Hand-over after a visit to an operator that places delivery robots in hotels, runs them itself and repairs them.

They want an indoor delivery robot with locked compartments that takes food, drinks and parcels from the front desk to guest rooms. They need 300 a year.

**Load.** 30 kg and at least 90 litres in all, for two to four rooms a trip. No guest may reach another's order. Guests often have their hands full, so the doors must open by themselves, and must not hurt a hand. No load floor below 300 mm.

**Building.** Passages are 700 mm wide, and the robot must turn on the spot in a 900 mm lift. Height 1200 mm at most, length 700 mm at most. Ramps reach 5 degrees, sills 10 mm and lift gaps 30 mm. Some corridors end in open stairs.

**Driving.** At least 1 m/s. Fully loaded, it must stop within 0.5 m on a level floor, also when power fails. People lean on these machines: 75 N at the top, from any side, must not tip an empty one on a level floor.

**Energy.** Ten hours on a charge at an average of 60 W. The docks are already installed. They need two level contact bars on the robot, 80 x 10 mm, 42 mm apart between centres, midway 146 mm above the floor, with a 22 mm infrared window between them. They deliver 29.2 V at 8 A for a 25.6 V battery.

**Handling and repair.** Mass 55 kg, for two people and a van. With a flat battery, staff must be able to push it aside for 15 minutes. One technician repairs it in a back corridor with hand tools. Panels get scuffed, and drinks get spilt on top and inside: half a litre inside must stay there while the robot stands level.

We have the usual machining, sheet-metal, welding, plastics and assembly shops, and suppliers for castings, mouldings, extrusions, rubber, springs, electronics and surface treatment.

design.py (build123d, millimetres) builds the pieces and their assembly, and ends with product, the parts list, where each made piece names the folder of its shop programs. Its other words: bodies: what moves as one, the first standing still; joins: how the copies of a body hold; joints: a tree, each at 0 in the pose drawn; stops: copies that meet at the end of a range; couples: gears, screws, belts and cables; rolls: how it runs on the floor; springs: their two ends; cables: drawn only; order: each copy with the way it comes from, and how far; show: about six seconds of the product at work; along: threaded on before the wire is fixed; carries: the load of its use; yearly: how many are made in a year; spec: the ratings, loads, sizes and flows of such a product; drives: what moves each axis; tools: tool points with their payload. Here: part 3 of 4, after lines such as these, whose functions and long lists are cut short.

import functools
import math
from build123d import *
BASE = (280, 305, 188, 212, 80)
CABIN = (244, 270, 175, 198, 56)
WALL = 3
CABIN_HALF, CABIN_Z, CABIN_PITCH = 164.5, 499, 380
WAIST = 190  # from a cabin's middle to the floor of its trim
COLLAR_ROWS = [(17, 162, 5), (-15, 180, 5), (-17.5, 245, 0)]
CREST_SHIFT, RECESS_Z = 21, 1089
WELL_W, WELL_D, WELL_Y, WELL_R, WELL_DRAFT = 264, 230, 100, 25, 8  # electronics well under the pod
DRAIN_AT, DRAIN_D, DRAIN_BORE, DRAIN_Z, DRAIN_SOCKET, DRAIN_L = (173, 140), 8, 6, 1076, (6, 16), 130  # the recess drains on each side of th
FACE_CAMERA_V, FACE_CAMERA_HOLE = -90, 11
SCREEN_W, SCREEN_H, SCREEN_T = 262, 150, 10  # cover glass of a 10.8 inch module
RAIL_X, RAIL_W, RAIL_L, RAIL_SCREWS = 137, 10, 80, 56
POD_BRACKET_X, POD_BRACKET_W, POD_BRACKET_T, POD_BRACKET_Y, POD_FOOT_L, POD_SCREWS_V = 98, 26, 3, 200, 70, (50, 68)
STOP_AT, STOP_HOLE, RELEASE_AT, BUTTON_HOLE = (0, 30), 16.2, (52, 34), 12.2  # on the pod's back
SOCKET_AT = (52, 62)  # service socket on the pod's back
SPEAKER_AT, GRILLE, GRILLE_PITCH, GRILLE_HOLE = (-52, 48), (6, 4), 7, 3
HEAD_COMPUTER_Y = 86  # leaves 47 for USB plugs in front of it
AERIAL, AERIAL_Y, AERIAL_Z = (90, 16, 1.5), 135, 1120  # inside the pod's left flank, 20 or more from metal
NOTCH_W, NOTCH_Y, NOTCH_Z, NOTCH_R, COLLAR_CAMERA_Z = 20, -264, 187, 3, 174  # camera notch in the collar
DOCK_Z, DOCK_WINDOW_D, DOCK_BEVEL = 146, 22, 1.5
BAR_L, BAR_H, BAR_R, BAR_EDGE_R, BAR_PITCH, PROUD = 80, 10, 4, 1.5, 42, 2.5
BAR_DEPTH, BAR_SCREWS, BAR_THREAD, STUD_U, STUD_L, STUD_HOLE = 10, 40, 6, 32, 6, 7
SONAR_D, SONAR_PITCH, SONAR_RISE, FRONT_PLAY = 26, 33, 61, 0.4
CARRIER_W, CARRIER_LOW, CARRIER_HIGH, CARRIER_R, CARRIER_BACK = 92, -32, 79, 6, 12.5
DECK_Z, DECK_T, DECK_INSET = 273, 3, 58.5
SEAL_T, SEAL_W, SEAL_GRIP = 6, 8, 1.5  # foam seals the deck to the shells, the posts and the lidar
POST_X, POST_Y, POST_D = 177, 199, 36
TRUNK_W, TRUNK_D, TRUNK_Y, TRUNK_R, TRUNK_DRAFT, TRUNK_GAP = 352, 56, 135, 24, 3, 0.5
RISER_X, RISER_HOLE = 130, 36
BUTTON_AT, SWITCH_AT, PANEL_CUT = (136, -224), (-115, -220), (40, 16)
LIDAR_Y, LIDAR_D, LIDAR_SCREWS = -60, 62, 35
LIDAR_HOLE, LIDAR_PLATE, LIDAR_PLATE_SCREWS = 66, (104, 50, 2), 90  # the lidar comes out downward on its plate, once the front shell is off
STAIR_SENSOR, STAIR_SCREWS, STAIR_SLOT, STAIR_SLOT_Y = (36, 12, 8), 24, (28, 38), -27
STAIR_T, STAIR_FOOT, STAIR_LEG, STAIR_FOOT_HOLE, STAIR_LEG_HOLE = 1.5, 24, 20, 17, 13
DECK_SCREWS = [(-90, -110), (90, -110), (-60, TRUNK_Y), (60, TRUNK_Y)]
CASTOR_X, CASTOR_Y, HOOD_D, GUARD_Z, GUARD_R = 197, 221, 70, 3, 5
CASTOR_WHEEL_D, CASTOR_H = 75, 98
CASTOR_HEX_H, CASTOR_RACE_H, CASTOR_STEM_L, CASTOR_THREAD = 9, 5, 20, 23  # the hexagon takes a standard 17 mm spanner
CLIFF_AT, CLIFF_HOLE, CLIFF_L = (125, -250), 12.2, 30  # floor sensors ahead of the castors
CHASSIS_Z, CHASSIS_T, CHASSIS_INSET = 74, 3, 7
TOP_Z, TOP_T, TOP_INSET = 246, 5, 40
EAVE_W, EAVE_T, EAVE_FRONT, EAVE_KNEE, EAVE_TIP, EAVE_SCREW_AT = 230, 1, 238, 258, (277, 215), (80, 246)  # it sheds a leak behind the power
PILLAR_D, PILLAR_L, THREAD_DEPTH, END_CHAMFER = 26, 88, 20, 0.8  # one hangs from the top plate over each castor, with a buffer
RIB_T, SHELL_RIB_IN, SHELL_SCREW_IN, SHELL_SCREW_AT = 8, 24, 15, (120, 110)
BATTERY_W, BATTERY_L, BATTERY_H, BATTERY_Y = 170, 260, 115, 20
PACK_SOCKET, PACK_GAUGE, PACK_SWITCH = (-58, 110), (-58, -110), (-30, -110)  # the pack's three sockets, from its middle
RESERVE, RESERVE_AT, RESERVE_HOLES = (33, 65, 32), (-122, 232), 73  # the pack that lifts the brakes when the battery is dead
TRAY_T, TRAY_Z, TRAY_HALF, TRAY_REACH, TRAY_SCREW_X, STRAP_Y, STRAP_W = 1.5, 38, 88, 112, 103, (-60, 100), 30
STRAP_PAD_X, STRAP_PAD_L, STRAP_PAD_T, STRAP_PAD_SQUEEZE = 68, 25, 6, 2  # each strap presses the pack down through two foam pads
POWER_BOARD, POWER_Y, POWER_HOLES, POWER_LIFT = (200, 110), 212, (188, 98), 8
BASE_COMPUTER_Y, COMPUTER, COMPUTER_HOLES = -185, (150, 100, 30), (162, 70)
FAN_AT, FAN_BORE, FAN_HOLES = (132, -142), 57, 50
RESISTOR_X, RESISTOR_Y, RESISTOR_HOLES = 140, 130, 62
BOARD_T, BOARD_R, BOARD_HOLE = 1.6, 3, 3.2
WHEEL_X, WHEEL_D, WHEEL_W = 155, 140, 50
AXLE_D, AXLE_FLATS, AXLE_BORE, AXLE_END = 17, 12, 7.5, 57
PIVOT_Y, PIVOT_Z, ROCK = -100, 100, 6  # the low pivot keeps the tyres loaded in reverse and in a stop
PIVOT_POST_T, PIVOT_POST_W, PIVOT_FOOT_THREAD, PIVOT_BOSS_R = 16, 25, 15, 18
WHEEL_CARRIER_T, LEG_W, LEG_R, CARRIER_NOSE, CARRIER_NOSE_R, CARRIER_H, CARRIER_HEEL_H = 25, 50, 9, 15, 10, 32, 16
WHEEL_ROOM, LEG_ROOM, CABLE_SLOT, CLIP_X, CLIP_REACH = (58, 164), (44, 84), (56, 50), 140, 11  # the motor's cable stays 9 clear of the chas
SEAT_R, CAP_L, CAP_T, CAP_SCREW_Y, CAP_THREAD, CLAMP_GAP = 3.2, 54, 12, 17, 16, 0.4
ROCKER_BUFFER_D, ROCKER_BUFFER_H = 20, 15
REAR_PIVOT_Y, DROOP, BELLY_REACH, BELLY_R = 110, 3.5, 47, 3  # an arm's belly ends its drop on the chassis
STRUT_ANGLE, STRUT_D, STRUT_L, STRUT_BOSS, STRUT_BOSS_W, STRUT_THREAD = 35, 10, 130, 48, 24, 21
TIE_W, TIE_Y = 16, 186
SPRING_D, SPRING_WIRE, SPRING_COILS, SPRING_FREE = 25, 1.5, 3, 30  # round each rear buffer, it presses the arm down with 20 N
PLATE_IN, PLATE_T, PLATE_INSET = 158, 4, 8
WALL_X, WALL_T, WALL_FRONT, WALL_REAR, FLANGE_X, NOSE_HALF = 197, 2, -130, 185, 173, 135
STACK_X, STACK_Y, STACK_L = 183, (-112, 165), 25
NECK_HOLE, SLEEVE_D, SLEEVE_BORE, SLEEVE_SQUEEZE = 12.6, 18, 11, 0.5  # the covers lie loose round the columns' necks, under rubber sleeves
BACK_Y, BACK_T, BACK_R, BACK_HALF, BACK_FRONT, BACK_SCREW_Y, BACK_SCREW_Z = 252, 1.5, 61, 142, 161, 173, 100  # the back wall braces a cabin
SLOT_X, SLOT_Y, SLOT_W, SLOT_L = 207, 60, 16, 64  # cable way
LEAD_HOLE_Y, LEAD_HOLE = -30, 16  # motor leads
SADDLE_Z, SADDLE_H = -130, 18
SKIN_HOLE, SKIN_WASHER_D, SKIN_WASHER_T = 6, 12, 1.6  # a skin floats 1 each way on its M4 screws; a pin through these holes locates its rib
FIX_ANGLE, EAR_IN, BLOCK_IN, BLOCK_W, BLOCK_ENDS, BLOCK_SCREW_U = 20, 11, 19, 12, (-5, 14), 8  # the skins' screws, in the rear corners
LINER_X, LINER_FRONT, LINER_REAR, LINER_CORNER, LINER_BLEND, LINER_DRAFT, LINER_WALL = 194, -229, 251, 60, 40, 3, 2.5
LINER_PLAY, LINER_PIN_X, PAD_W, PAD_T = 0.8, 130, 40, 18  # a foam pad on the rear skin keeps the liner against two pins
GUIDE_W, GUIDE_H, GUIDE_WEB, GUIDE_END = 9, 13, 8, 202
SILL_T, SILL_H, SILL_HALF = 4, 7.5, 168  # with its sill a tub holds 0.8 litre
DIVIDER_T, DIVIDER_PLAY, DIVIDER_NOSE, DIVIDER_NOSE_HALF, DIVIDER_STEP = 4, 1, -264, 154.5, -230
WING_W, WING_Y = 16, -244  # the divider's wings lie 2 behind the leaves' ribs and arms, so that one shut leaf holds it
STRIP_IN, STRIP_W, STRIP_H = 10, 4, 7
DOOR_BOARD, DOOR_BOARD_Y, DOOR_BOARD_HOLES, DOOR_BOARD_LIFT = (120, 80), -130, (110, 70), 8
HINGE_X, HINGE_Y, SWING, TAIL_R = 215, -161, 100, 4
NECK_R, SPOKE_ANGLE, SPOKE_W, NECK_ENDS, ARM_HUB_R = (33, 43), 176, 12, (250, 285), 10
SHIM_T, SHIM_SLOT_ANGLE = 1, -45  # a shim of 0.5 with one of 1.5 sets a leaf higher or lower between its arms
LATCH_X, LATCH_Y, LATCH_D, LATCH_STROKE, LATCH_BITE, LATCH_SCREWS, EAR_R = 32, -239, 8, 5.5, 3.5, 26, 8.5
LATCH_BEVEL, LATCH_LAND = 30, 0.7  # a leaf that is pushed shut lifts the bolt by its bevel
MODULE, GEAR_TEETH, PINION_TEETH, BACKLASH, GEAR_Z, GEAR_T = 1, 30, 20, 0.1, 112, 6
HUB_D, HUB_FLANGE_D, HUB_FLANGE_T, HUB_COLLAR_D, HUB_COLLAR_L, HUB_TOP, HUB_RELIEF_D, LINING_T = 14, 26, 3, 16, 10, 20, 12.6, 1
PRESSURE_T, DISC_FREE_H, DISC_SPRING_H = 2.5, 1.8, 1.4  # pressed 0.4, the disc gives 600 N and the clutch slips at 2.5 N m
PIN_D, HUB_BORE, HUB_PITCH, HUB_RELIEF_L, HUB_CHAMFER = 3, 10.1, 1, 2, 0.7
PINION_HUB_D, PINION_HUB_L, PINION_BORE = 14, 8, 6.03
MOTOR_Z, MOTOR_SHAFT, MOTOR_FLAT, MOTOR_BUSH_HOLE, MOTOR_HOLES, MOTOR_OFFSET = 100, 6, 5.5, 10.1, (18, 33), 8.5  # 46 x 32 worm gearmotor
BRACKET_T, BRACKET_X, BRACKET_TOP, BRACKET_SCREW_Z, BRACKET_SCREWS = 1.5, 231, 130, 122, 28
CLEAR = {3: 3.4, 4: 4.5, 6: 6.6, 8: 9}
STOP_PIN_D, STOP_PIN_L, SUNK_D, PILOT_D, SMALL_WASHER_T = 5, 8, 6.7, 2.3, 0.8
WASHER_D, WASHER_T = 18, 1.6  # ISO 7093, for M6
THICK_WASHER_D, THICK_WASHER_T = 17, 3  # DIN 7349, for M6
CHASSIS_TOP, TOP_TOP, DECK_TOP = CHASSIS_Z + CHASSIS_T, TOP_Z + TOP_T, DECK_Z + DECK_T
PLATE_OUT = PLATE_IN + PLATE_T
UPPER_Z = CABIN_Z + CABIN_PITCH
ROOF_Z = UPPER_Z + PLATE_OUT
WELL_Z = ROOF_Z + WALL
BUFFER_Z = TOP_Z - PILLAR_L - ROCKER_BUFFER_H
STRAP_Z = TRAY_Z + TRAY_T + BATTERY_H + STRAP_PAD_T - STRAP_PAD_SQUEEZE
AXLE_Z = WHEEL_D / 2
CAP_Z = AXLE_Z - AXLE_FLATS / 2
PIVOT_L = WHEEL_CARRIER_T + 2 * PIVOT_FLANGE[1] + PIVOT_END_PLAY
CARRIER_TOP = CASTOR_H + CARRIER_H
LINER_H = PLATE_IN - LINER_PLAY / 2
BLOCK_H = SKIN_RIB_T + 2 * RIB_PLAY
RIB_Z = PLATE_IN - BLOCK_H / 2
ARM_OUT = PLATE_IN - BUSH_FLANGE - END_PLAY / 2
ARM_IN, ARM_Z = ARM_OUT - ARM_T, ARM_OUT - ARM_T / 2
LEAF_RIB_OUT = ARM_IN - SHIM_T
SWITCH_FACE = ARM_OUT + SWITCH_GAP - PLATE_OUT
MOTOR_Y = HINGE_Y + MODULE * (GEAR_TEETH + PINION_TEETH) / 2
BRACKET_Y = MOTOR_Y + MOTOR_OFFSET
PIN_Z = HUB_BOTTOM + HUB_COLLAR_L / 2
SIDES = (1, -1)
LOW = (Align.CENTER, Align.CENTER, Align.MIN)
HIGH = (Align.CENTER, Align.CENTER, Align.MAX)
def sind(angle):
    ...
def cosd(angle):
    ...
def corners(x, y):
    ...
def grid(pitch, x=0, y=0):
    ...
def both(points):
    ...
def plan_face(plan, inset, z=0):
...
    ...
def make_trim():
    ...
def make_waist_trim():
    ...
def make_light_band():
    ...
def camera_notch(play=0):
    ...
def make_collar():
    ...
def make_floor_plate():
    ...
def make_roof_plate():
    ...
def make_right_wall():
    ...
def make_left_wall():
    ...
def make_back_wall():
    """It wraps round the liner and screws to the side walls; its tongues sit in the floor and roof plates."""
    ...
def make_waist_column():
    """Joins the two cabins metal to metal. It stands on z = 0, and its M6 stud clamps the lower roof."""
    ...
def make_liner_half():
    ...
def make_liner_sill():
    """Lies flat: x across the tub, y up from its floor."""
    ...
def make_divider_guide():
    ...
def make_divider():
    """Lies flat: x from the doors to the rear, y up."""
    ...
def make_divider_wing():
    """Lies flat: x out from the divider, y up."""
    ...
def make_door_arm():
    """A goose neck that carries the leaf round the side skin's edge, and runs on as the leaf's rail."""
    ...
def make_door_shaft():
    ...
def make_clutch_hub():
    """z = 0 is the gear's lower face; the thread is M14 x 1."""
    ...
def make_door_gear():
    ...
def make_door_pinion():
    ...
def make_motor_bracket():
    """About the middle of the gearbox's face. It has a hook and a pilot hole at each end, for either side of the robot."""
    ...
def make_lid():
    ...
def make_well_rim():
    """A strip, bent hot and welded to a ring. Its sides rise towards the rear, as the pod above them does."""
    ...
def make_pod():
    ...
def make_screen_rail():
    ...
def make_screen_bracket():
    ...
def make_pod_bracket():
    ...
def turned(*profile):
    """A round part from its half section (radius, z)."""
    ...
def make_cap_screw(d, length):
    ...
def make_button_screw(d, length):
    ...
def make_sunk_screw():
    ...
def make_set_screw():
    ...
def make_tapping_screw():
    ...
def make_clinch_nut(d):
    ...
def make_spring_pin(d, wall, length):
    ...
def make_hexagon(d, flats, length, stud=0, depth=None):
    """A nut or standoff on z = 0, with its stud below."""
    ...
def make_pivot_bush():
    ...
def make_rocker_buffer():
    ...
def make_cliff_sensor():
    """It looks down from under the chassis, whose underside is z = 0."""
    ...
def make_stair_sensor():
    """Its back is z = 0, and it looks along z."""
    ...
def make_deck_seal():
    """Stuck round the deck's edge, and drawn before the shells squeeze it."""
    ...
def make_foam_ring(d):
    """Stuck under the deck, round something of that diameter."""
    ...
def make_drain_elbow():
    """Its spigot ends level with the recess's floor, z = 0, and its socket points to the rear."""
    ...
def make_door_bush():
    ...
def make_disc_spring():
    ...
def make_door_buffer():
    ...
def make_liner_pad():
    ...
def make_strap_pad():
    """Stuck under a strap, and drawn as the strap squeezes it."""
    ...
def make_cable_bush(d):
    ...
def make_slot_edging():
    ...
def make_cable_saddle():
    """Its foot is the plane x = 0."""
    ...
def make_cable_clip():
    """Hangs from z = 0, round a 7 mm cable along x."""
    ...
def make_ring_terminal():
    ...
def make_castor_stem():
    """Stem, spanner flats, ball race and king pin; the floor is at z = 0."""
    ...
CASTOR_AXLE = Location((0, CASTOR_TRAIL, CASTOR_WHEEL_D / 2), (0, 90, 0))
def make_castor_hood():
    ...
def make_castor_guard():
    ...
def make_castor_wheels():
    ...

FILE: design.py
# The hub motor lies along z, with its axle's free end at -z
DRUM_R, MAGNET_R, STATOR_R, HALF_WHEEL, HUB_BEARING = 56, 48, 47.5, WHEEL_W / 2, (17, 35, 10)  # 6003
STATOR_Z, STATOR_L = -12, 18  # the stator lies off the middle, which leaves room for the brake's coil


def make_hub_axle():
    seat = CASTOR_X - WHEEL_X - WHEEL_CARRIER_T / 2
    with BuildPart() as axle:
        with Locations((0, 0, -AXLE_END)):
            Cylinder(AXLE_D / 2, AXLE_END + HALF_WHEEL - 3, align=LOW)
            Cylinder(AXLE_BORE / 2, AXLE_END - 8, align=LOW, mode=Mode.SUBTRACT)
        with Locations([(side * (AXLE_FLATS / 2 + 5), 0, -seat) for side in SIDES]):
            Box(10, 2 * AXLE_D, AXLE_END, align=HIGH, mode=Mode.SUBTRACT)
    return axle.part


def make_hub_stator():
    with BuildPart() as stator:
        with BuildSketch():
            Circle(STATOR_R)
            with PolarLocations(STATOR_R - 7, 18):
                Rectangle(16, 4, mode=Mode.SUBTRACT)
            Circle(AXLE_D / 2, mode=Mode.SUBTRACT)
        extrude(amount=STATOR_L)
    return stator.part


def make_hub_driver():
    return ring(80, 46, BOARD_T)


def make_hub_brake():
    """Coil, springs and armature, on the stator. As drawn it is lifted 0.2 off the lining."""
    return turned((23, STATOR_Z + STATOR_L), (46, STATOR_Z + STATOR_L), (46, 16), (45, 16), (45, 16.5), (46, 16.5), (46, 19), (30, 19), (30, 16), (23, 16))


def make_hub_lining():
    return ring(92, 62, 1.8)


def make_hub_drum():
    r, face = HUB_BEARING[1] / 2, HALF_WHEEL
    return turned((0, face), (DRUM_R, face), (DRUM_R, 3 - face), (MAGNET_R + 3, 3 - face), (MAGNET_R + 3, face - 4), (r + 4, face - 4), (r + 4, face - 13), (r, face - 13), (r, face - 3), (13, face - 3), (13, face - 2), (0, face - 2))


def make_hub_magnets():
    return ring(2 * MAGNET_R + 6, 2 * MAGNET_R, 20)


def make_hub_cover():
    r, face = HUB_BEARING[1] / 2, -HALF_WHEEL
    return turned((AXLE_D / 2 + 0.2, face), (DRUM_R, face), (DRUM_R, face + 3), (r + 4, face + 3), (r + 4, face + 12), (r, face + 12), (r, face + 2), (AXLE_D / 2 + 0.2, face + 2))


def make_hub_bearing():
    return ring(HUB_BEARING[1], HUB_BEARING[0] + 0.04, HUB_BEARING[2])

def make_tyre():
    with BuildPart() as tyre:
        Cylinder(WHEEL_D / 2, WHEEL_W)
        fillet(tyre.edges().filter_by(GeomType.CIRCLE), 8)
        Cylinder(DRUM_R, WHEEL_W, mode=Mode.SUBTRACT)
    return tyre.part


def make_gearbox():
    """The mounting face is z = 0 and the motor lies towards +y."""
    with BuildPart() as gearbox:
        with BuildSketch():
            with Locations((0, MOTOR_OFFSET)):
                RectangleRounded(32, 46, 3)
        extrude(amount=-25)
        Cylinder(5, 0.8, align=LOW)
        Cylinder(MOTOR_SHAFT / 2 + 0.05, 50, mode=Mode.SUBTRACT)
        with Locations(grid(MOTOR_HOLES, 0, MOTOR_OFFSET)):
            Cylinder(1.5, 5, align=HIGH, mode=Mode.SUBTRACT)
    return gearbox.part


def make_door_motor():
    with BuildPart() as motor:
        with Locations(Location((0, MOTOR_OFFSET + 23, -12.5), (-90, 0, 0))):
            Cylinder(12.2, 31, align=LOW)
            Cylinder(4.9, 33.4, align=LOW)
            with Locations((8, 0), (-8, 0)):
                Box(0.5, 2.8, 39, align=LOW)  # solder tags
    return motor.part


def make_motor_shaft():
    with BuildPart() as shaft:
        with Locations((0, 0, -25)):
            Cylinder(MOTOR_SHAFT / 2, 39, align=LOW)
        add(span(MOTOR_FLAT - MOTOR_SHAFT / 2, 5, -5, 5, 3, 15), mode=Mode.SUBTRACT)
    return shaft.part


def make_latch_solenoid():
    with BuildPart() as solenoid:
        Box(LATCH_SCREWS + 8, 14, 3, align=LOW)
        Box(16, 14, 20, align=LOW)
        Cylinder(LATCH_D / 2 + 0.1, 12, align=LOW, mode=Mode.SUBTRACT)
        with Locations((0, 0, 4)):
            Cylinder(LATCH_D / 2 + 1.1, 8 + LATCH_STROKE, align=LOW, mode=Mode.SUBTRACT)
        with Locations(both([(LATCH_SCREWS / 2, 0)])):
            Cylinder(1.5, 6, mode=Mode.SUBTRACT)
    return solenoid.part


def make_latch_bolt():
    """The bevel faces the closing leaf; the key that keeps it so is inside the solenoid"""
    tip, r = ARM_OUT - LATCH_BITE - PLATE_OUT, LATCH_D / 2
    with BuildPart() as bolt:
        add(turned((0, tip), (r, tip), (r, 4), (r + 1, 4), (r + 1, 12), (0, 12)))
        split(bisect_by=Plane((0, r - LATCH_LAND, tip), z_dir=(0, sind(LATCH_BEVEL), cosd(LATCH_BEVEL))))
    return bolt.part


def make_door_switch():
    return turned((0, SWITCH_FACE), (2.5, SWITCH_FACE), (2.5, 10), (2, 10), (2, 13), (0, 13))


def make_light_strip():
    with BuildPart() as strip:
        with BuildSketch():
            add(plan_face(CABIN, STRIP_IN))
            add(plan_face(CABIN, STRIP_IN + STRIP_W), mode=Mode.SUBTRACT)
            Rectangle(10, BASE[1], align=(Align.CENTER, Align.MAX), rotation=180, mode=Mode.SUBTRACT)
        extrude(amount=STRIP_H)
    return strip.part


def make_battery():
    with BuildPart() as battery:
        Box(BATTERY_W, BATTERY_L, BATTERY_H, align=LOW)
        fillet(battery.edges(), 4)
        for at, width in ((PACK_SOCKET, 16), (PACK_GAUGE, 13), (PACK_SWITCH, 8)):  # XT60, RS485 and switch sockets
            with Locations((*at, BATTERY_H)):
                Box(width, 9, 8, align=LOW)
    return battery.part


def make_reserve_pack():
    with BuildPart() as pack:
        Box(*RESERVE, align=LOW)
        Box(RESERVE[0] / 2, RESERVE_HOLES + 8, 2, align=LOW)
        with GridLocations(0, RESERVE_HOLES, 1, 2):
            Cylinder(CLEAR[3] / 2, 4, mode=Mode.SUBTRACT)
    return pack.part


def make_computer():
    w, d, h = COMPUTER
    with BuildPart() as computer:
        Box(w, d, h, align=LOW)
        Box(COMPUTER_HOLES[0] + 12, d - 16, 2, align=LOW)
        with Locations((0, 0, h)):
            with GridLocations(10, 0, 13, 1):
                Box(6, d, 10, mode=Mode.SUBTRACT)  # cooling fins
        with Locations(grid(COMPUTER_HOLES)):
            Cylinder(CLEAR[4] / 2, 4, mode=Mode.SUBTRACT)
    return computer.part


def make_resistor():
    with BuildPart() as resistor:
        Box(16, 50, 16, align=LOW)
        Box(16, RESISTOR_HOLES + 8, 2, align=LOW)
        with Locations((0, RESISTOR_HOLES / 2), (0, -RESISTOR_HOLES / 2)):
            Cylinder(CLEAR[3] / 2, 4, mode=Mode.SUBTRACT)
    return resistor.part


def make_fan_frame():
    with BuildPart() as frame:
        with BuildSketch():
            RectangleRounded(60, 60, 4)
            Circle(FAN_BORE / 2, mode=Mode.SUBTRACT)
            with Locations(grid((FAN_HOLES, FAN_HOLES))):
                Circle(2.15, mode=Mode.SUBTRACT)
        extrude(amount=25)
        Cylinder(15.5, 3, align=LOW)
        for angle in (0, 90):
            Box(FAN_BORE + 1, 4, 3, rotation=(0, 0, angle), align=LOW)
        Cylinder(1.5, 15, align=LOW)
    return frame.part


def make_fan_rotor():
    with BuildPart() as rotor:
        with Locations((0, 0, 3.2)):
            Cylinder(15.5, 21, align=LOW)
        with Locations((0, 0, 14)):
            with PolarLocations(20, 7):
                Box(12, 20, 1, rotation=(45, 0, 0))
        Cylinder(1.55, 15.2, align=LOW, mode=Mode.SUBTRACT)
    return rotor.part


def make_lidar():
    r = LIDAR_D / 2
    with BuildPart() as lidar:
        add(turned((0, 0), (r + 0.5, 0), (r + 0.5, 30), (r - 2, 31), (r - 5, 48), (r - 3, 49), (r - 3, 52), (0, 53)))
        with Locations(grid((LIDAR_SCREWS, LIDAR_SCREWS))):
            Cylinder(2, 7, align=LOW, mode=Mode.SUBTRACT)
    return lidar.part


def make_front_sensor(d):
    with BuildPart() as sensor:
        with Locations((0, 0, PROUD)):
            Cylinder((d + FRONT_PLAY) / 2 - 0.1, 26, align=HIGH)
        fillet(sensor.edges().group_by(Axis.Z)[-1], 2)
    return sensor.part


def make_push_button():
    return turned((0, -18), (5, -18), (5, -13), (6, -13), (6, 0), (7, 0), (7, 0.8), (6, 1.5), (4.2, 1.5), (4.2, 1.1), (3.9, 1.1), (3.9, 1.8), (0, 1.8))


def snap_in_body(depth):
    """A bezel on z = 0 with a recess 1 deep, and a barbed body below."""
    w, h = PANEL_CUT
    with BuildPart() as body:
        with BuildSketch():
            RectangleRounded(w + 6, h + 8, 3)
        extrude(amount=2)
        with BuildSketch():
            RectangleRounded(w - 0.1, h - 0.1, 2)
        extrude(amount=-depth)
        with BuildSketch(Plane.XZ):  # barbs
            for side in SIDES:
                Polygon(*[(side * (w / 2 + x), z - WALL) for x, z in ((0.6, 0), (-0.5, 0), (-0.5, -5))][::side], align=None)
        extrude(amount=4, both=True)
        with Locations((0, 0, 2)):
            Box(w - 4, h - 3, 2, mode=Mode.SUBTRACT)
    return body.part


def make_service_socket():
    with BuildPart() as socket:
        add(snap_in_body(12))
        with Locations([(side * 9, 0, 2) for side in SIDES]):
            Box(12.5, 5.2, 20, mode=Mode.SUBTRACT)  # USB type A
    return socket.part


def make_main_switch():
    with BuildPart() as switch:
        add(snap_in_body(16))
        with BuildSketch(Plane.XZ):
            Polygon((-17, 0), (17, 0), (17, 1.6), (0, 1.6), (-17, 3.6), align=None)
        extrude(amount=5.5, both=True)
    return switch.part


def make_screen():
    with BuildPart() as screen:
        with BuildSketch():
            RectangleRounded(SCREEN_W, SCREEN_H, 3)
        extrude(amount=-SCREEN_T)
    return screen.part


def make_face_camera():
    with BuildPart() as camera:
        Box(36, 14, 6, align=HIGH)
        Cylinder(FACE_CAMERA_HOLE / 2 - 0.2, WALL, align=LOW)
    return camera.part


def make_collar_camera():
    """Drawn in its place: a flange behind the collar's slope, and a nose that fills the notch."""
    with BuildPart() as camera:
        with BuildSketch(Plane.XY.offset(NOTCH_Z - 0.5)):
            add(camera_notch(0.5))
        extrude(amount=-NOTCH_W)
        split(bisect_by=COLLAR_EYE.offset(-2), keep=Keep.BOTTOM)
        split(bisect_by=Plane.XZ.offset(CABIN[1] - COLLAR_ROWS[1][0] - 2), keep=Keep.BOTTOM)
        with Locations(COLLAR_EYE * Pos(0, -2, -WALL - 0.1)):
            Box(NOTCH_W + 10, 16, 4, align=HIGH)
        with Locations(COLLAR_EYE):
            Cylinder(6, WALL, align=HIGH)
            Cylinder(4.5, 1, mode=Mode.SUBTRACT)
    return camera.part


def make_speaker():
    with BuildPart() as speaker:
        with BuildSketch():
            RectangleRounded(54, 38, 5)
        extrude(amount=-22)
        with BuildSketch():
            SlotOverall(46, 30)
        extrude(amount=-3, mode=Mode.SUBTRACT)
    return speaker.part


def make_aerial():
    with BuildPart() as aerial:
        Box(*AERIAL, align=LOW)
    return aerial.part


def make_stop_body():
    return turned((0, -28), (7.8, -28), (7.8, -9.5), (8, -9.5), (8, 0), (10, 0), (10, 4), (9, 5), (6.7, 5), (6.7, 0.2), (0, 0.2))


def make_stop_head():
    with BuildPart() as head:
        with Locations((0, 0, 10)):
            Cylinder(14.5, 10.5, align=LOW)
        fillet(head.edges().group_by(Axis.Z)[-1], 6)
        with Locations((0, 0, 4.2)):
            Cylinder(6.55, 10, align=LOW)
    return head.part


# Places
FLIP = Rot(180, 0, 0)
CABINS = [Pos(0, 0, CABIN_Z), Pos(0, 0, UPPER_Z)]
LOWER, UPPER = CABINS
HANDS = [Location(), Rot(0, 180, 0)]  # a left leaf or skin is the right one upside down
HALVES = [Location(), Rot(0, 0, 180)]  # front and rear, or right and left, of the base
LEAVES = [cabin * hand for cabin in CABINS for hand in HANDS]
LINERS = [Pos(0, 0, -LINER_PLAY / 2) * leaf for leaf in LEAVES]
CORNERS = [leaf * FIX * Pos(0, 0, end * RIB_Z) for leaf in LEAVES for end in SIDES]
OUTWARD = Rot(-90, 0, 0)
DOORS = [(cabin, side) for cabin in CABINS for side in SIDES]
SHAFTS = [cabin * Pos(side * HINGE_X, HINGE_Y, 0) for cabin, side in DOORS]
CLUTCHES = [shaft * Pos(0, 0, GEAR_Z) for shaft in SHAFTS]
MOTORS = [cabin * Pos(side * HINGE_X, MOTOR_Y, MOTOR_Z) for cabin, side in DOORS]
PINIONS = [motor * Rot(0, 0, 90) for motor in MOTORS]
WHEELS = [half * Pos(WHEEL_X, 0, AXLE_Z) * Rot(0, -90, 0) for half in HALVES]
CARRIERS = [Pos(side * CASTOR_X, 0, AXLE_Z) * Plane.YZ.location for side in SIDES]
CASTOR_ARMS = [Pos(side * CASTOR_X, REAR_PIVOT_Y, PIVOT_Z) * Plane.YZ.location for side in SIDES]
STRUTS = [arm * STRUT_SEAT.location for arm in CASTOR_ARMS]
STAIR_BRACKETS = [LOWER * Pos(0, 0, -PLATE_OUT) * place for place in STAIRS]
STAIR_EYES = [bracket * STAIR_EYE.location for bracket in STAIR_BRACKETS]
PIVOTS = [Pos(side * CASTOR_X, y, PIVOT_Z) * Rot(0, side * 90, 0) for y in (PIVOT_Y, REAR_PIVOT_Y) for side in SIDES]
PIVOT_ENDS = [pivot * turn for pivot in PIVOTS for turn in (Location(), FLIP)]  # outer, then inner
POD_FLANK = POD_SIDES[1].offset(-WALL)
AERIAL_AT = Plane(POD_FLANK.intersect(Axis((0, AERIAL_Y, AERIAL_Z), (1, 0, 0))), Vector(0, 0, 1).cross(POD_FLANK.z_dir), -POD_FLANK.z_dir).location
FRONT_AT, FACE_AT, BACK_AT = FRONT.location, POD_FACE.location, POD_BACK.location


def on(points, z, turn=Location(), base=Location()):
    return [base * Pos(x, y, z) * turn for x, y in points]


def in_cabins(points, z, turn=Location()):
    return [place for cabin in CABINS for place in on(points, z, turn, cabin)]


def on_walls(points, x, way):
    """Places on the four side walls, at x from the middle, pointing outward (1) or inward (-1)."""
    return [cabin * Pos(side * x, y, z) * Rot(0, 90 * side * way, 0) for cabin, side in DOORS for y, z in points]


def copies(piece, places):
    return [place * piece for place in places]


if __name__ == "__main__":
    assembly = Compound(children=[
        Pos(0, 0, CHASSIS_Z) * make_chassis_plate(),  # Chassis plate-1
        *copies(make_clinch_nut(4), on(ALL_SHELL_SCREWS, CHASSIS_TOP) + on(CHASSIS_NUTS, CHASSIS_Z, FLIP)),  # Chassis nut
        *copies(make_castor_stem(), on(REAR_CASTORS, 0)),  # Castor stem
        *copies(make_castor_hood(), on(REAR_CASTORS, 0)),  # Castor hood
        *copies(make_castor_guard(), on(REAR_CASTORS, 0)),  # Castor guard
        *copies(make_castor_wheels(), on(REAR_CASTORS, 0, CASTOR_AXLE)),  # Castor wheels
        *copies(make_castor_stem(), on(FRONT_CASTORS, 0)),  # Front castor stem
        *copies(make_castor_hood(), on(FRONT_CASTORS, 0)),  # Front castor hood
        *copies(make_castor_guard(), on(FRONT_CASTORS, 0)),  # Front castor guard
        *copies(make_castor_wheels(), on(FRONT_CASTORS, 0, CASTOR_AXLE)),  # Front castor wheels
        *copies(make_pillar(), on(CASTORS, TOP_Z - PILLAR_L)),  # Pillar
        *copies(make_pivot_post(), on(PIVOT_POSTS, CHASSIS_TOP)),  # Pivot post
        *copies(make_cap_screw(8, 16), on(PIVOT_POSTS, CHASSIS_Z, FLIP)),  # Foot screw
        *copies(make_pivot_pin(), PIVOTS),  # Pivot pin
        *copies(make_pivot_bush(), [end * Pos(0, 0, WHEEL_CARRIER_T / 2) for end in PIVOT_ENDS]),  # Pivot bush
        *copies(ring(THICK_WASHER_D, 6.4, THICK_WASHER_T), [end * Pos(0, 0, PIVOT_L / 2 + PIVOT_POST_T) for end in PIVOT_ENDS]),  # Pivot washer
        *copies(make_cap_screw(6, 16), [end * Pos(0, 0, PIVOT_L / 2 + PIVOT_POST_T + THICK_WASHER_T) for end in PIVOT_ENDS]),  # Pivot screw
        *copies(make_rocker_buffer(), on(CASTORS, TOP_Z - PILLAR_L, FLIP) + on(ROCKER_BUFFERS, CHASSIS_TOP)),  # Rocker buffer
        *copies(make_wheel_carrier(), CARRIERS),  # Wheel carrier
        *copies(make_castor_arm(), CASTOR_ARMS),  # Castor arm
        *copies(make_cap_screw(STRUT_D, STRUT_L), [strut * Pos(0, 0, STRUT_REACH - STRUT_BOSS - STRUT_D) for strut in STRUTS]),  # Lock strut
        *copies(make_hexagon(STRUT_D, 16, 8.4), STRUTS),  # Strut nut
        Pos(0, TIE_Y, CARRIER_TOP + TIE_W / 2) * make_tie_bar(),  # Tie bar-1
        *copies(make_cap_screw(6, 30), on(both([(CASTOR_X, TIE_Y)]), CARRIER_TOP + TIE_W)),  # Tie screw
        *copies(ring(SPRING_D, SPRING_D - 2 * SPRING_WIRE, ROCKER_BUFFER_H), on(REAR_CASTORS, BUFFER_Z)),  # Arm spring
        *copies(make_cliff_sensor(), on(CLIFFS, CHASSIS_Z)),  # Cliff sensor
        *copies(make_hexagon(12, 17, 4), on(CLIFFS, CHASSIS_TOP)),  # Sensor nut
        *copies(make_hub_axle(), WHEELS),  # Hub motor axle
        *copies(make_hub_stator(), [w * Pos(0, 0, STATOR_Z) for w in WHEELS]),  # Hub motor stator
        *copies(make_hub_driver(), [w * Pos(0, 0, STATOR_Z - BOARD_T) for w in WHEELS]),  # Hub motor driver
        *copies(make_hub_brake(), WHEELS),  # Hub motor brake
        *copies(make_hub_lining(), [w * Pos(0, 0, 19.2) for w in WHEELS]),  # Hub motor lining
        *copies(make_hub_drum(), WHEELS),  # Hub motor drum
        *copies(make_hub_magnets(), [w * Pos(0, 0, STATOR_Z - 1) for w in WHEELS]),  # Hub motor magnets
        *copies(make_hub_cover(), WHEELS),  # Hub motor cover
        *copies(make_hub_bearing(), [w * Pos(0, 0, z) for w in WHEELS for z in (2 - HALF_WHEEL, HALF_WHEEL - 13)]),  # Hub motor bearing
        *copies(make_tyre(), WHEELS),  # Tyre
        *copies(make_axle_cap(), [h * Pos(CASTOR_X, 0, CAP_Z - CAP_T) for h in HALVES]),  # Axle cap
        *copies(make_cap_screw(6, 25), [h * Pos(CASTOR_X, y, CAP_Z - CAP_T) * FLIP for h in HALVES for y in (-CAP_SCREW_Y, CAP_SCREW_Y)]),  # Axle screw
        Pos(0, BATTERY_Y, 0) * make_battery_tray(),  # Battery tray-1
        Pos(0, BATTERY_Y, TRAY_Z + TRAY_T) * make_battery(),  # Battery-1
        *copies(make_battery_strap(), [Pos(0, y, 0) for y in STRAP_Y]),  # Battery strap
        *copies(make_strap_pad(), [Pos(side * STRAP_PAD_X, y, STRAP_Z) for y in STRAP_Y for side in SIDES]),  # Strap pad
        *copies(make_cap_screw(4, 10), on(TRAY_SCREWS, CHASSIS_TOP + 2 * TRAY_T)),  # Tray screw
        *copies(make_hexagon(3, 5.5, POWER_LIFT, 6, 6), on(POWER_FEET, CHASSIS_TOP)),  # Power board standoff
        Pos(0, POWER_Y, CHASSIS_TOP + POWER_LIFT) * make_power_board(),  # Power board-1
        *copies(make_button_screw(3, 6), on(POWER_FEET, CHASSIS_TOP + POWER_LIFT + BOARD_T)),  # Power board screw
        Pos(0, BASE_COMPUTER_Y, CHASSIS_TOP) * make_computer(),  # Motion computer-1
        *copies(make_button_screw(4, 8), on(grid(COMPUTER_HOLES, 0, BASE_COMPUTER_Y), CHASSIS_TOP + 2)),  # Computer screw
        Pos(*FAN_AT, CHASSIS_TOP) * make_fan_frame(),  # Fan frame-1
        Pos(*FAN_AT, CHASSIS_TOP) * make_fan_rotor(),  # Fan rotor-1
        *copies(make_cap_screw(4, 30), on(grid((FAN_HOLES, FAN_HOLES), *FAN_AT), CHASSIS_TOP + 25)),  # Fan screw
        *copies(make_resistor(), on(both([(RESISTOR_X, RESISTOR_Y)]), CHASSIS_TOP)),  # Braking resistor
        *copies(make_button_screw(3, 6), on(RESISTOR_SCREWS, CHASSIS_TOP + 2)),  # Resistor screw
        Pos(*RESERVE_AT, CHASSIS_TOP) * make_reserve_pack(),  # Reserve pack-1
        *copies(make_button_screw(3, 6), on(RESERVE_SCREWS, CHASSIS_TOP + 2)),  # Reserve screw
        Pos(0, 0, TOP_Z) * make_top_plate(),  # Top plate-1
        *copies(make_cable_bush(LEAD_HOLE), in_cabins(LEAD_HOLES, PLATE_OUT) + on([BUTTON_AT], TOP_TOP)),  # Cable bush
        *copies(make_cable_bush(RISER_HOLE), on(RISERS, TOP_TOP)),  # Riser bush
        *copies(make_cable_clip(), on(both([(CLIP_X, CLIP_Y)]), TOP_Z)),  # Cable clip
        *copies(make_button_screw(4, 8), on(CLIP_SCREWS, TOP_Z - 2, FLIP)),  # Clip screw
        make_drip_eave(),  # Drip eave-1
        *copies(make_button_screw(4, 6), on(EAVE_SCREWS, TOP_Z - EAVE_T, FLIP)),  # Eave screw
        *copies(make_cap_screw(8, 20), on(PIVOT_POSTS + CASTORS, TOP_TOP)),  # Pillar screw
        *copies(make_post(), on(POSTS, TOP_TOP)),  # Post
        *copies(make_cap_screw(8, 20), on(POSTS, TOP_Z, FLIP)),  # Post screw
        Pos(0, LIDAR_Y, TOP_TOP) * make_lidar(),  # Lidar-1
        *copies(ring(8, 4.3, TOP_T), on(LIDAR_FEET, TOP_Z)),  # Lidar spacer
        Pos(0, LIDAR_Y, TOP_Z - LIDAR_PLATE[2]) * make_lidar_plate(),  # Lidar plate-1
        *copies(make_cap_screw(4, 12), on(LIDAR_FEET, TOP_Z - LIDAR_PLATE[2], FLIP)),  # Lidar screw
        *copies(make_cap_screw(4, 8), on(LIDAR_PLATE_FEET, TOP_Z - LIDAR_PLATE[2], FLIP)),  # Lidar plate screw
        *copies(make_hexagon(4, 7, DECK_Z - TOP_TOP, 8, 8), on(DECK_SCREWS, TOP_TOP)),  # Deck standoff
        Pos(0, 0, DECK_Z) * make_slot_deck(),  # Slot deck-1
        Pos(0, 0, DECK_Z) * make_deck_seal(),  # Deck seal-1
        *copies(make_foam_ring(POST_D), on(POSTS, DECK_Z - SEAL_T)),  # Post seal
        Pos(0, LIDAR_Y, DECK_Z - SEAL_T) * make_foam_ring(LIDAR_D),  # Lidar seal-1
        Pos(*BUTTON_AT, DECK_TOP) * make_push_button(),  # Power button-1
        Pos(*SWITCH_AT, DECK_TOP) * make_main_switch(),  # Main switch-1
        Pos(0, TRUNK_Y, DECK_TOP) * make_cable_trunk(),  # Cable trunk-1
        *copies(make_button_screw(4, 10), on(DECK_SCREWS[:2], DECK_TOP) + on(DECK_SCREWS[2:], DECK_TOP + WALL)),  # Deck screw
        make_front_shell(),  # Front shell-1
        HALVES[1] * make_rear_shell(),  # Rear shell-1
        *copies(make_shell_rib(), [h * Pos(0, 0, CHASSIS_Z - RIB_T / 2) for h in HALVES]),  # Shell rib
        *copies(make_shell_side_rib(), [h * Pos(0, 0, CHASSIS_Z - RIB_T / 2) * hand for h in HALVES for hand in HANDS]),  # Shell side rib
        *copies(ring(9, 4.3, SMALL_WASHER_T), on(ALL_SHELL_SCREWS, CHASSIS_Z - RIB_T, FLIP) + on(LID_SCREWS[:4], WELL_Z + 2)),  # Washer
        *copies(make_button_screw(4, 16), on(ALL_SHELL_SCREWS, CHASSIS_Z - RIB_T - SMALL_WASHER_T, FLIP)),  # Shell screw
        FRONT_AT * make_contact_carrier(),  # Contact carrier-1
        *copies(make_charging_bar(), on(BARS, PROUD - BAR_DEPTH, base=FRONT_AT)),  # Charging bar
        *copies(make_hexagon(3, 5.5, STUD_L, 5, 5), on([(STUD_U, v) for _, v in BARS], PROUD - BAR_DEPTH, FLIP, FRONT_AT)),  # Bar stud
        *copies(make_ring_terminal(), on([(STUD_U, v) for _, v in BARS], PROUD - BAR_DEPTH - STUD_L, FLIP, FRONT_AT)),  # Ring terminal
        *copies(make_button_screw(3, 5), on([(STUD_U, v) for _, v in BARS], PROUD - BAR_DEPTH - STUD_L - 0.8, FLIP, FRONT_AT)),  # Terminal screw
        *copies(make_cap_screw(3, 10), on(grid((BAR_SCREWS, BAR_PITCH)), -CARRIER_BACK, FLIP, FRONT_AT)),  # Bar screw
        *copies(make_front_sensor(SONAR_D), on(SONARS, 0, base=FRONT_AT)),  # Ultrasonic sensor
        FRONT_AT * make_front_sensor(DOCK_WINDOW_D),  # Docking receiver-1
        *copies(make_floor_plate(), in_cabins([(0, 0)], -PLATE_OUT)),  # Floor plate
        *copies(make_button_screw(8, 20), on(POSTS, -PLATE_IN, base=LOWER)),  # Cabinet screw
        *copies(make_sensor_bracket(), STAIR_BRACKETS),  # Sensor bracket
        *copies(make_stair_sensor(), [eye * Pos(0, 0, STAIR_T) for eye in STAIR_EYES]),  # Stair sensor
        *copies(make_button_screw(3, 5), [place for eye in STAIR_EYES for place in on(both([(STAIR_SCREWS / 2, 0)]), 0, FLIP, eye)] + on(STAIR_FEET, -PLATE_OUT - STAIR_T, FLIP, LOWER)),  # Sensor screw
        *copies(make_spring_pin(STOP_PIN_D, 0.5, STOP_PIN_L), in_cabins(FLOOR_PINS, -PLATE_OUT) + in_cabins(ROOF_PINS, PLATE_OUT, FLIP)),  # Stop pin
        *copies(make_door_buffer(), in_cabins(BUFFERS, -PLATE_IN) + in_cabins(BUFFERS, PLATE_IN, FLIP)),  # Door buffer
        *copies(make_slot_edging(), in_cabins(SLOTS, -PLATE_OUT, FLIP) + in_cabins(SLOTS, PLATE_OUT)),  # Slot edging
        *copies(make_skin_block(), [c * Pos(0, BLOCK_V, 0) for c in CORNERS]),  # Skin block
        *copies(make_button_screw(4, 16), [c * Pos(BLOCK_SCREW_U, BLOCK_V, -end * BLOCK_H / 2) * Rot(90 + 90 * end, 0, 0) for c, end in zip(CORNERS, SIDES * 4)]),  # Block screw
        *copies(make_door_bush(), in_cabins(HINGES, -PLATE_IN) + in_cabins(HINGES, PLATE_IN, FLIP)),  # Door bush
        *copies(make_right_wall(), CABINS),  # Right wall
        *copies(make_left_wall(), CABINS),  # Left wall
        *copies(make_cable_saddle(), [cabin * Pos(side * WALL_X, SLOT_Y, SADDLE_Z) * Rot(0, 0, 90 - 90 * side) for cabin, side in DOORS]),  # Cable saddle
        *copies(make_clinch_nut(6), in_cabins(STACK, PLATE_IN - WALL_T, FLIP)),  # Wall nut
        *copies(make_clinch_nut(4), on_walls(BRACKET_HOLES + BACK_HOLES, WALL_X - WALL_T, -1)),  # Drive nut
        *copies(make_back_wall(), CABINS),  # Back wall

        *copies(make_button_screw(4, 6), on_walls(BACK_HOLES, WALL_X + BACK_T, 1)),  # Back wall screw
        *copies(make_cap_screw(6, 16), in_cabins(STACK, WALL_T - PLATE_IN)),  # Wall screw
        *copies(make_hexagon(6, 10, STACK_L), on(STACK, WALL - WAIST, base=LOWER)),  # Trim standoff
        LOWER * make_trim(),  # Trim-1
        UPPER * make_waist_trim(),  # Waist trim-1
        *copies(ring(WASHER_D, 6.4, WASHER_T), on(STACK, -WAIST, FLIP, LOWER) + on(STACK, ROOF_Z + WALL)),  # Cover washer
        *copies(make_button_screw(6, 12), on(STACK, -WAIST - WASHER_T, FLIP, LOWER)),  # Trim screw
        *copies(make_waist_column(), on(STACK, PLATE_OUT, base=LOWER)),  # Waist column
        *copies(ring(SLEEVE_D, SLEEVE_BORE, STACK_L + SLEEVE_SQUEEZE), on(STACK, WALL - WAIST, base=UPPER)),  # Column sleeve
        *copies(make_leaf(), LEAVES),  # Leaf
        *copies(make_finger_lip(), LEAVES),  # Finger lip
        *copies(make_leaf_rib(), [leaf * Pos(0, 0, end * (LEAF_RIB_OUT - RIB_T / 2)) for leaf in LEAVES for end in SIDES]),  # Leaf rib
        *copies(make_leaf_stile(), LEAVES),  # Leaf stile
        *copies(make_leaf_shim(), [leaf * Pos(0, 0, end * (ARM_IN - SHIM_T / 2)) for leaf in LEAVES for end in SIDES]),  # Leaf shim
        *copies(make_door_arm(), [leaf * Pos(0, 0, end * ARM_Z) for leaf in LEAVES for end in SIDES]),  # Door arm
        *copies(make_spring_pin(PIN_D, 0.6, 2 * ARM_HUB_R), [leaf * Pos(HINGE_X, HINGE_Y + ARM_HUB_R, end * ARM_Z) * Rot(90, 0, 0) for leaf in LEAVES for end in SIDES]),  # Arm pin
        *copies(make_button_screw(4, 14), [leaf * Pos(x, y, end * (LEAF_RIB_OUT - RIB_T)) * Rot(90 + 90 * end, 0, 0) for leaf in LEAVES for end in SIDES for x, y in LEAF_SCREWS]),  # Leaf screw
        *copies(make_door_shaft(), SHAFTS),  # Door shaft
        *copies(make_clutch_hub(), CLUTCHES),  # Clutch hub
        *copies(make_spring_pin(PIN_D, 0.6, HUB_COLLAR_D), [c * Pos(-HUB_COLLAR_D / 2, 0, PIN_Z) * Rot(0, 90, 0) for c in CLUTCHES]),  # Clutch pin
        *copies(ring(HUB_FLANGE_D, HUB_D + 0.2, LINING_T), [c * Pos(0, 0, z) for c in CLUTCHES for z in (-LINING_T, GEAR_T)]),  # Friction washer
        *copies(make_door_gear(), CLUTCHES),  # Door gear
        *copies(ring(28, HUB_D + 1, PRESSURE_T), [c * Pos(0, 0, GEAR_T + LINING_T) for c in CLUTCHES]),  # Pressure washer
        *copies(make_disc_spring(), [c * Pos(0, 0, GEAR_T + LINING_T + PRESSURE_T) for c in CLUTCHES]),  # Disc spring
        *copies(make_hexagon(HUB_D, 21, 7), [c * Pos(0, 0, GEAR_T + LINING_T + PRESSURE_T + DISC_SPRING_H) for c in CLUTCHES]),  # Clutch nut
        *copies(make_gearbox(), MOTORS),  # Door gearbox
        *copies(make_door_motor(), MOTORS),  # Door motor
        *copies(make_motor_shaft(), PINIONS),  # Door motor shaft
        *copies(make_door_pinion(), [p * Pos(0, 0, GEAR_Z - MOTOR_Z) for p in PINIONS]),  # Door pinion
        *copies(make_set_screw(), [p * Pos(MOTOR_FLAT - MOTOR_SHAFT / 2 + 4, 0, GEAR_Z - MOTOR_Z - PINION_HUB_L / 2) * Rot(0, 90, 0) for p in PINIONS]),  # Pinion screw
        *copies(make_motor_bracket(), [cabin * Pos(side * HINGE_X, BRACKET_Y, MOTOR_Z) * Rot(0, 0, 90 - 90 * side) for cabin, side in DOORS]),  # Motor bracket
        *copies(make_button_screw(3, 6), [place for motor in MOTORS for place in on(grid(MOTOR_HOLES, 0, MOTOR_OFFSET), BRACKET_T, base=motor)]),  # Motor screw
        *copies(make_button_screw(4, 6), on_walls(BRACKET_HOLES, WALL_X + BRACKET_T, 1)),  # Drive screw
        *copies(make_liner_half(), LINERS),  # Liner half
        *copies(make_liner_sill(), [liner * Pos(0, LINER_FRONT + SILL_T, LINER_WALL - LINER_H) * Rot(90, 0, 0) for liner in LINERS[::2]]),  # Liner sill
        *copies(make_divider_guide(), [liner * Pos(0, GUIDE_END, LINER_WALL - LINER_H) * Rot(90, 0, 0) for liner in LINERS]),  # Divider guide
        *copies(make_divider(), [liner * Plane.YZ.location for liner in LINERS[::2]]),  # Divider
        *copies(make_divider_wing(), [liner * Pos(side * (DIVIDER_T + WING_W) / 2, WING_Y, 0) * Rot(90, 0, 0) for liner in LINERS[::2] for side in SIDES]),  # Divider wing
        *copies(make_side_skin(), LEAVES),  # Side skin
        *copies(make_side_rib(), [leaf * Pos(0, 0, end * RIB_Z) for leaf in LEAVES for end in SIDES]),  # Side rib
        *copies(make_rear_skin(), CABINS),  # Rear skin
        *copies(make_rear_rib(), [cabin * Pos(0, 0, end * RIB_Z) for cabin in CABINS for end in SIDES]),  # Rear rib
        *copies(make_liner_pad(), CABINS),  # Liner pad
        *copies(ring(SKIN_WASHER_D, 4.3, SKIN_WASHER_T), [c * Pos(0, CABIN[4], 0) * OUTWARD for c in CORNERS]),  # Skin washer
        *copies(make_button_screw(4, 30), [c * Pos(0, CABIN[4] + SKIN_WASHER_T, 0) * OUTWARD for c in CORNERS]),  # Skin screw
        *copies(make_roof_plate(), in_cabins([(0, 0)], PLATE_IN)),  # Roof plate
        *copies(make_sunk_screw(), in_cabins(LATCH_HOLES + DOOR_BOARD_SCREWS, PLATE_IN, FLIP)),  # Roof screw
        *copies(make_latch_solenoid(), in_cabins(LATCHES, PLATE_OUT)),  # Latch solenoid
        *copies(make_latch_bolt(), in_cabins(LATCHES, PLATE_OUT)),  # Latch bolt
        *copies(make_door_switch(), in_cabins(SENSORS, PLATE_OUT)),  # Door switch
        *copies(make_hexagon(5, 8, 2.5), in_cabins(SENSORS, PLATE_OUT)),  # Switch nut
        *copies(make_hexagon(3, 5.5, DOOR_BOARD_LIFT), in_cabins(DOOR_BOARD_SCREWS, PLATE_OUT)),  # Door board standoff
        *copies(make_door_board(), in_cabins([(0, DOOR_BOARD_Y)], PLATE_OUT + DOOR_BOARD_LIFT)),  # Door board
        *copies(make_button_screw(3, 5), in_cabins(DOOR_BOARD_SCREWS, PLATE_OUT + DOOR_BOARD_LIFT + BOARD_T)),  # Door board screw
        LOWER * Pos(0, 0, PLATE_OUT) * make_light_strip(),  # Light strip-1
        LOWER * make_light_band(),  # Light band-1
        UPPER * make_collar(),  # Collar-1
        UPPER * make_collar_camera(),  # Collar camera-1
        *copies(make_cap_screw(6, 16), on(STACK, ROOF_Z + WALL + WASHER_T)),  # Collar screw
        make_lid(),  # Lid-1
        Pos(0, WELL_Y, RECESS_Z) * make_well_rim(),  # Well rim-1
        *copies(make_drain_elbow(), on(DRAINS, RECESS_Z)),  # Drain elbow
        *copies(ring(DRAIN_D, DRAIN_BORE, DRAIN_L), on(DRAINS, DRAIN_Z, Pos(0, DRAIN_SOCKET[0]) * OUTWARD)),  # Drain tube
        Pos(0, HEAD_COMPUTER_Y, WELL_Z) * make_computer(),  # Interface computer-1
        AERIAL_AT * make_aerial(),  # Aerial-1
        *copies(make_pod_bracket(), on(both([(-POD_BRACKET_X, 0)]), 0)),  # Pod bracket
        *copies(make_clinch_nut(4), on(POD_SCREWS, -WALL - POD_BRACKET_T, FLIP, BACK_AT)),  # Pod nut
        *copies(make_button_screw(4, 10), on(LID_SCREWS[:4], WELL_Z + 2 + SMALL_WASHER_T) + on(POD_FEET, WELL_Z + POD_BRACKET_T)),  # Lid screw
        make_pod(),  # Pod-1
        FACE_AT * Pos(0, 0, -WALL) * make_screen(),  # Touchscreen-1
        *copies(make_screen_rail(), on(both([(RAIL_X, 0)]), -WALL - SCREEN_T, base=FACE_AT)),  # Screen rail
        FACE_AT * Pos(0, 0, -WALL - SCREEN_T - WALL_T) * make_screen_bracket(),  # Screen bracket-1
        *copies(make_tapping_screw(), on(corners(RAIL_X, RAIL_SCREWS / 2), -WALL - SCREEN_T - WALL_T, FLIP, FACE_AT)),  # Screen screw
        FACE_AT * Pos(0, FACE_CAMERA_V, -WALL) * make_face_camera(),  # Face camera-1
        BACK_AT * Pos(*SPEAKER_AT, -WALL) * make_speaker(),  # Loudspeaker-1
        BACK_AT * Pos(*STOP_AT) * make_stop_body(),  # Stop button body-1
        BACK_AT * Pos(*STOP_AT) * make_stop_head(),  # Stop button head-1
        BACK_AT * Pos(*STOP_AT, -WALL) * FLIP * ring(20, 16, 4),  # Stop button nut-1
        BACK_AT * Pos(*RELEASE_AT) * make_push_button(),  # Release button-1
        BACK_AT * Pos(*SOCKET_AT) * make_service_socket(),  # Service socket-1
        *copies(make_hexagon(12, 14, 2), [Pos(*BUTTON_AT, DECK_Z) * FLIP, BACK_AT * Pos(*RELEASE_AT, -WALL) * FLIP]),  # Button nut
        *copies(make_button_screw(4, 10), on(POD_SCREWS, 0, base=BACK_AT)),  # Pod screw
    ])


# Pieces
WHITE, BLACK, GREY, SMOKED = "#f3f1ef plastic", "#141414 plastic", "#c8c8ca plastic", "#0b0b0e plastic"
ALU, SHEET_ALU, STEEL = "aluminium 6061-T6", "aluminium 5052-H32", "mild steel S235"
HUB_MOTOR = "hub servo motor 24 V 150 W, 140 mm tyre, 164 rpm, 6 N m, with encoder, CAN driver, enable input and spring-applied brake 8 N m, 5 W"
CASTOR = "hooded twin-wheel castor 75 mm with soft toe guard, 60 kg, stem M10 x 20"
GEARMOTOR = "self-locking worm gear motor 24 V 10 rpm, 1 N m, 0.65 A stalled, D shaft 6 mm"
LATCH = "solenoid bolt 24 V 5 W, stroke 5.5 mm, keyed and bevelled, spring return"
FAN = "axial fan 60 x 60 x 25, 12 V 1.5 W, 38 m3/h"
STOP = "latching mushroom stop button, 16 mm hole, two NC contacts 36 V 3 A"


def made(name, material, finish, **more):
    return {name: {"folder": name.lower().replace(" ", "_"), "material": material, "finish": finish, **more}}


def unit(name, sold_as, material, finish, grams, *threads, **more):
    return {name: {"bought": sold_as, "material": material, "finish": finish, "grams": grams, **({"threads": list(threads)} if threads else {}), **more}}


def thread(male, d, pitch, z0, z1, x=0, y=0):
    return {"male": male, "d": d, "pitch": pitch, "from": [x, y, z0], "to": [x, y, z1]}


def standoff(name, d, pitch, length, stud, depth, material, grams):
    kind = "male-female" if stud else "female-female"
    return unit(name, f"hex standoff M{d} x {length}, {kind}", material, material, grams, thread(False, d, pitch, length, length - depth), *[thread(True, d, pitch, 0, -stud)] * bool(stud))


# Machine screws have a nylon locking patch, since liquid lockers craze ABS; those that bear on plastic get a third of the usual torque.
STANDARD = {
    "ISO4762 M3x10": ["Bar screw"], "ISO4762 M4x8": ["Lidar plate screw"], "ISO4762 M4x10": ["Tray screw"], "ISO4762 M4x12": ["Lidar screw"], "ISO4762 M4x30": ["Fan screw"],
    "ISO4762 M6x16": ["Wall screw", "Collar screw", "Pivot screw"], "ISO4762 M6x25": ["Axle screw"], "ISO4762 M6x30": ["Tie screw"],
    "ISO4762 M8x16": ["Foot screw"], "ISO4762 M8x20": ["Pillar screw", "Post screw"], "ISO4762 M10x130": ["Lock strut"], "ISO4032 M10": ["Strut nut"],
    "ISO7380 M3x5": ["Terminal screw", "Door board screw", "Sensor screw"], "ISO7380 M3x6": ["Power board screw", "Resistor screw", "Reserve screw", "Motor screw"], "ISO7380 M4x6": ["Drive screw", "Back wall screw", "Eave screw"],
    "ISO7380 M4x8": ["Computer screw", "Clip screw"], "ISO7380 M4x10": ["Deck screw", "Pod screw", "Lid screw"], "ISO7380 M4x14": ["Leaf screw"],
    "ISO7380 M4x16": ["Shell screw", "Block screw"], "ISO7380 M4x30": ["Skin screw"], "ISO7380 M6x12": ["Trim screw"], "ISO7380 M8x20": ["Cabinet screw"],
    "ISO10642 M3x8": ["Roof screw"], "ISO4026 M4x4": ["Pinion screw"], "TAPPING 2.9x9.5": ["Screen screw"], "ISO7089 M4": ["Washer"], "ISO7089 M14": ["Pressure washer"],
    "ISO4035 M14x1": ["Clutch nut"], "ISO4035 M5x0.5": ["Switch nut"], "CLINCH M4": ["Chassis nut", "Drive nut", "Pod nut"], "CLINCH M6": ["Wall nut"],
}

PIECES = {
    **made("Front shell", "ABS", WHITE), **made("Rear shell", "ABS", WHITE), **made("Shell rib", "ABS", WHITE), **made("Shell side rib", "ABS", WHITE),
    **made("Contact carrier", "ABS", WHITE), **made("Charging bar", "brass C360", "#eeeeec silver"),
    **made("Slot deck", "ABS", BLACK), **made("Cable trunk", "ABS", BLACK),
    **made("Chassis plate", STEEL, "black paint"), **made("Top plate", SHEET_ALU, "aluminium"),
    **made("Pillar", ALU, "aluminium"), **made("Post", ALU, "black anodised"), **made("Pivot post", ALU, "aluminium"), **made("Pivot pin", "stainless steel 303", "stainless steel"),
    **made("Wheel carrier", ALU, "aluminium"), **made("Axle cap", STEEL, "zinc steel"),
    **made("Castor arm", ALU, "aluminium"), **made("Tie bar", ALU, "aluminium"), **made("Arm spring", "spring steel", "zinc steel"),
    **made("Lidar plate", SHEET_ALU, "aluminium"), **made("Drip eave", SHEET_ALU, "aluminium"), **made("Sensor bracket", SHEET_ALU, "aluminium"),
    **made("Battery tray", "steel DC01", "zinc steel"), **made("Battery strap", "steel DC01", "zinc steel"),
    **made("Power board", "FR4", "green"), **made("Door board", "FR4", "green"),
    **made("Floor plate", SHEET_ALU, "aluminium"), **made("Roof plate", SHEET_ALU, "aluminium"), **made("Right wall", SHEET_ALU, "aluminium"), **made("Left wall", SHEET_ALU, "aluminium"),
    **made("Back wall", SHEET_ALU, "aluminium"), **made("Waist column", "free-cutting steel 11SMnPb30", "zinc steel"),
    **made("Leaf", "ABS", WHITE), **made("Side skin", "ABS", WHITE), **made("Rear skin", "ABS", WHITE),
    **made("Finger lip", "rubber EPDM", WHITE), **made("Leaf shim", SHEET_ALU, "aluminium"),
    **made("Leaf rib", "ABS", WHITE), **made("Leaf stile", "ABS", WHITE), **made("Side rib", "ABS", WHITE), **made("Rear rib", "ABS", WHITE), **made("Skin block", ALU, "aluminium"),
    **made("Trim", "ABS", BLACK), **made("Waist trim", "ABS", BLACK), **made("Light band", "PC", "#e9eaf6 plastic"), **made("Collar", "ABS", BLACK),
    **made("Liner half", "ABS", GREY), **made("Liner sill", "ABS", GREY), **made("Divider guide", "ABS", GREY), **made("Divider", "ABS", GREY), **made("Divider wing", "ABS", GREY),
    **made("Door arm", STEEL, "zinc steel"), **made("Door shaft", "stainless steel 303", "stainless steel"),
    **made("Clutch hub", "stainless steel 303", "stainless steel"), **made("Door gear", "brass C360", "brass"), **made("Door pinion", "stainless steel 303", "stainless steel"),
    **made("Motor bracket", "steel DC01", "zinc steel"),
    **made("Lid", "ABS", WHITE), **made("Well rim", "ABS", WHITE), **made("Pod", "ABS", WHITE),
    **made("Screen rail", "ABS", WHITE), **made("Screen bracket", SHEET_ALU, "aluminium"), **made("Pod bracket", SHEET_ALU, "aluminium"),
    **{name: {"bought": size} for size, names in STANDARD.items() for name in names},
    **unit("Castor stem", CASTOR, "steel", "blackened steel", 95, thread(True, 10, 1.5, CASTOR_H, CASTOR_H + CASTOR_STEM_L)),
    **unit("Castor hood", CASTOR, "PA6", BLACK, 140), **unit("Castor guard", CASTOR, "rubber", BLACK, 6), **unit("Castor wheels", CASTOR, "TPU", BLACK, 125),
    **unit("Front castor stem", CASTOR, "steel", "blackened steel", 95, thread(True, 10, 1.5, CASTOR_H, CASTOR_H + CASTOR_STEM_L)),
    **unit("Front castor hood", CASTOR, "PA6", BLACK, 140), **unit("Front castor guard", CASTOR, "rubber", BLACK, 6), **unit("Front castor wheels", CASTOR, "TPU", BLACK, 125),
    **unit("Hub motor axle", HUB_MOTOR, "steel", "steel", 120), **unit("Hub motor stator", HUB_MOTOR, "steel", "copper", 950), **unit("Hub motor driver", HUB_MOTOR, "FR4", "green", 40),
    **unit("Hub motor drum", HUB_MOTOR, "aluminium", "aluminium", 480), **unit("Hub motor magnets", HUB_MOTOR, "steel", "nickel", 150), **unit("Hub motor cover", HUB_MOTOR, "aluminium", "aluminium", 100),
    **unit("Hub motor bearing", HUB_MOTOR, "steel", "steel", 39), **unit("Tyre", HUB_MOTOR, "polyurethane", "black rubber", 330),
    **unit("Hub motor brake", HUB_MOTOR, "steel", "zinc steel", 300), **unit("Hub motor lining", HUB_MOTOR, "phenolic laminate", "#5a4630 plastic", 12),
    **unit("Pivot bush", "flanged plain bush 20 x 23 x 11.5, flange 30, plastic", "acetal (POM)", "#55585a plastic", 2.3),
    **unit("Pivot washer", "thick washer DIN 7349 6.4 x 17 x 3", "steel", "zinc steel", 4.6),
    **unit("Rocker buffer", "rubber buffer 20 x 15 with stud M6 x 10", "rubber", "black rubber", 11, thread(True, 6, 1, 0, -10)),
    **unit("Cliff sensor", "infrared floor range sensor M12 x 1, 5 V, 20 to 300 mm, RS485", "PC", SMOKED, 8, thread(True, 12, 1, 0, CLIFF_L - 8)),
    **unit("Sensor nut", "panel nut M12 x 1", "PA6", BLACK, 1, thread(False, 12, 1, 0, 4)),
    **unit("Stair sensor", "time-of-flight range sensor 5 V, 0.05 to 4 m, 100 Hz, beam 4 degrees, RS485", "PC", SMOKED, 6, *(thread(False, 3, 0.5, 0, 5, side * STAIR_SCREWS / 2) for side in SIDES)),
    **unit("Reserve pack", "NiMH pack 21.6 V 0.3 Ah, in a flanged case, with resettable fuse", "ABS", BLACK, 150),
    **unit("Lidar spacer", "aluminium round spacer M4 x 5, plain, outside 8", "aluminium", "aluminium", 0.5),
    **unit("Deck seal", "self-adhesive closed-cell foam strip 6 x 3, cut 1740 long", "EPDM foam", "black rubber", 5),
    **unit("Post seal", "self-adhesive closed-cell foam ring 49 x 33 x 6", "EPDM foam", "black rubber", 1), **unit("Lidar seal", "self-adhesive closed-cell foam ring 75 x 59 x 6", "EPDM foam", "black rubber", 1.5),
    **unit("Drain elbow", "elbow with 8 mm spigot and socket for 8 mm tube", "ABS", WHITE, 3), **unit("Drain tube", "soft tube 8 x 6, cut 130 long", "TPU", BLACK, 3.4),
    **unit("Skin washer", "thick washer DIN 7349 4.3 x 12 x 1.6", "steel", "zinc steel", 1.2),
    **unit("Door bush", "flanged plain bush 8 x 10 x 4, flange 15, plastic", "acetal (POM)", "#55585a plastic", 0.4),
    **unit("Battery", "LiFePO4 pack 25.6 V 24 Ah, 40 A, with protection board, thermistor, RS485 gauge and switch input", "ABS", "#20488c plastic", 6000),
    **unit("Motion computer", "fanless computer 12 V 15 W with IMU, CAN, RS485, USB and Ethernet", "aluminium", "black anodised", 520),
    **unit("Interface computer", "fanless Android computer 12 V 8 W with Wi-Fi, 4G and audio amplifier", "aluminium", "black anodised", 480),
    **unit("Fan frame", FAN, "PBT-GF30", BLACK, 45), **unit("Fan rotor", FAN, "PBT-GF30", BLACK, 20),
    **unit("Braking resistor", "aluminium-housed resistor 10 ohm 50 W", "aluminium", "gold anodised", 32),
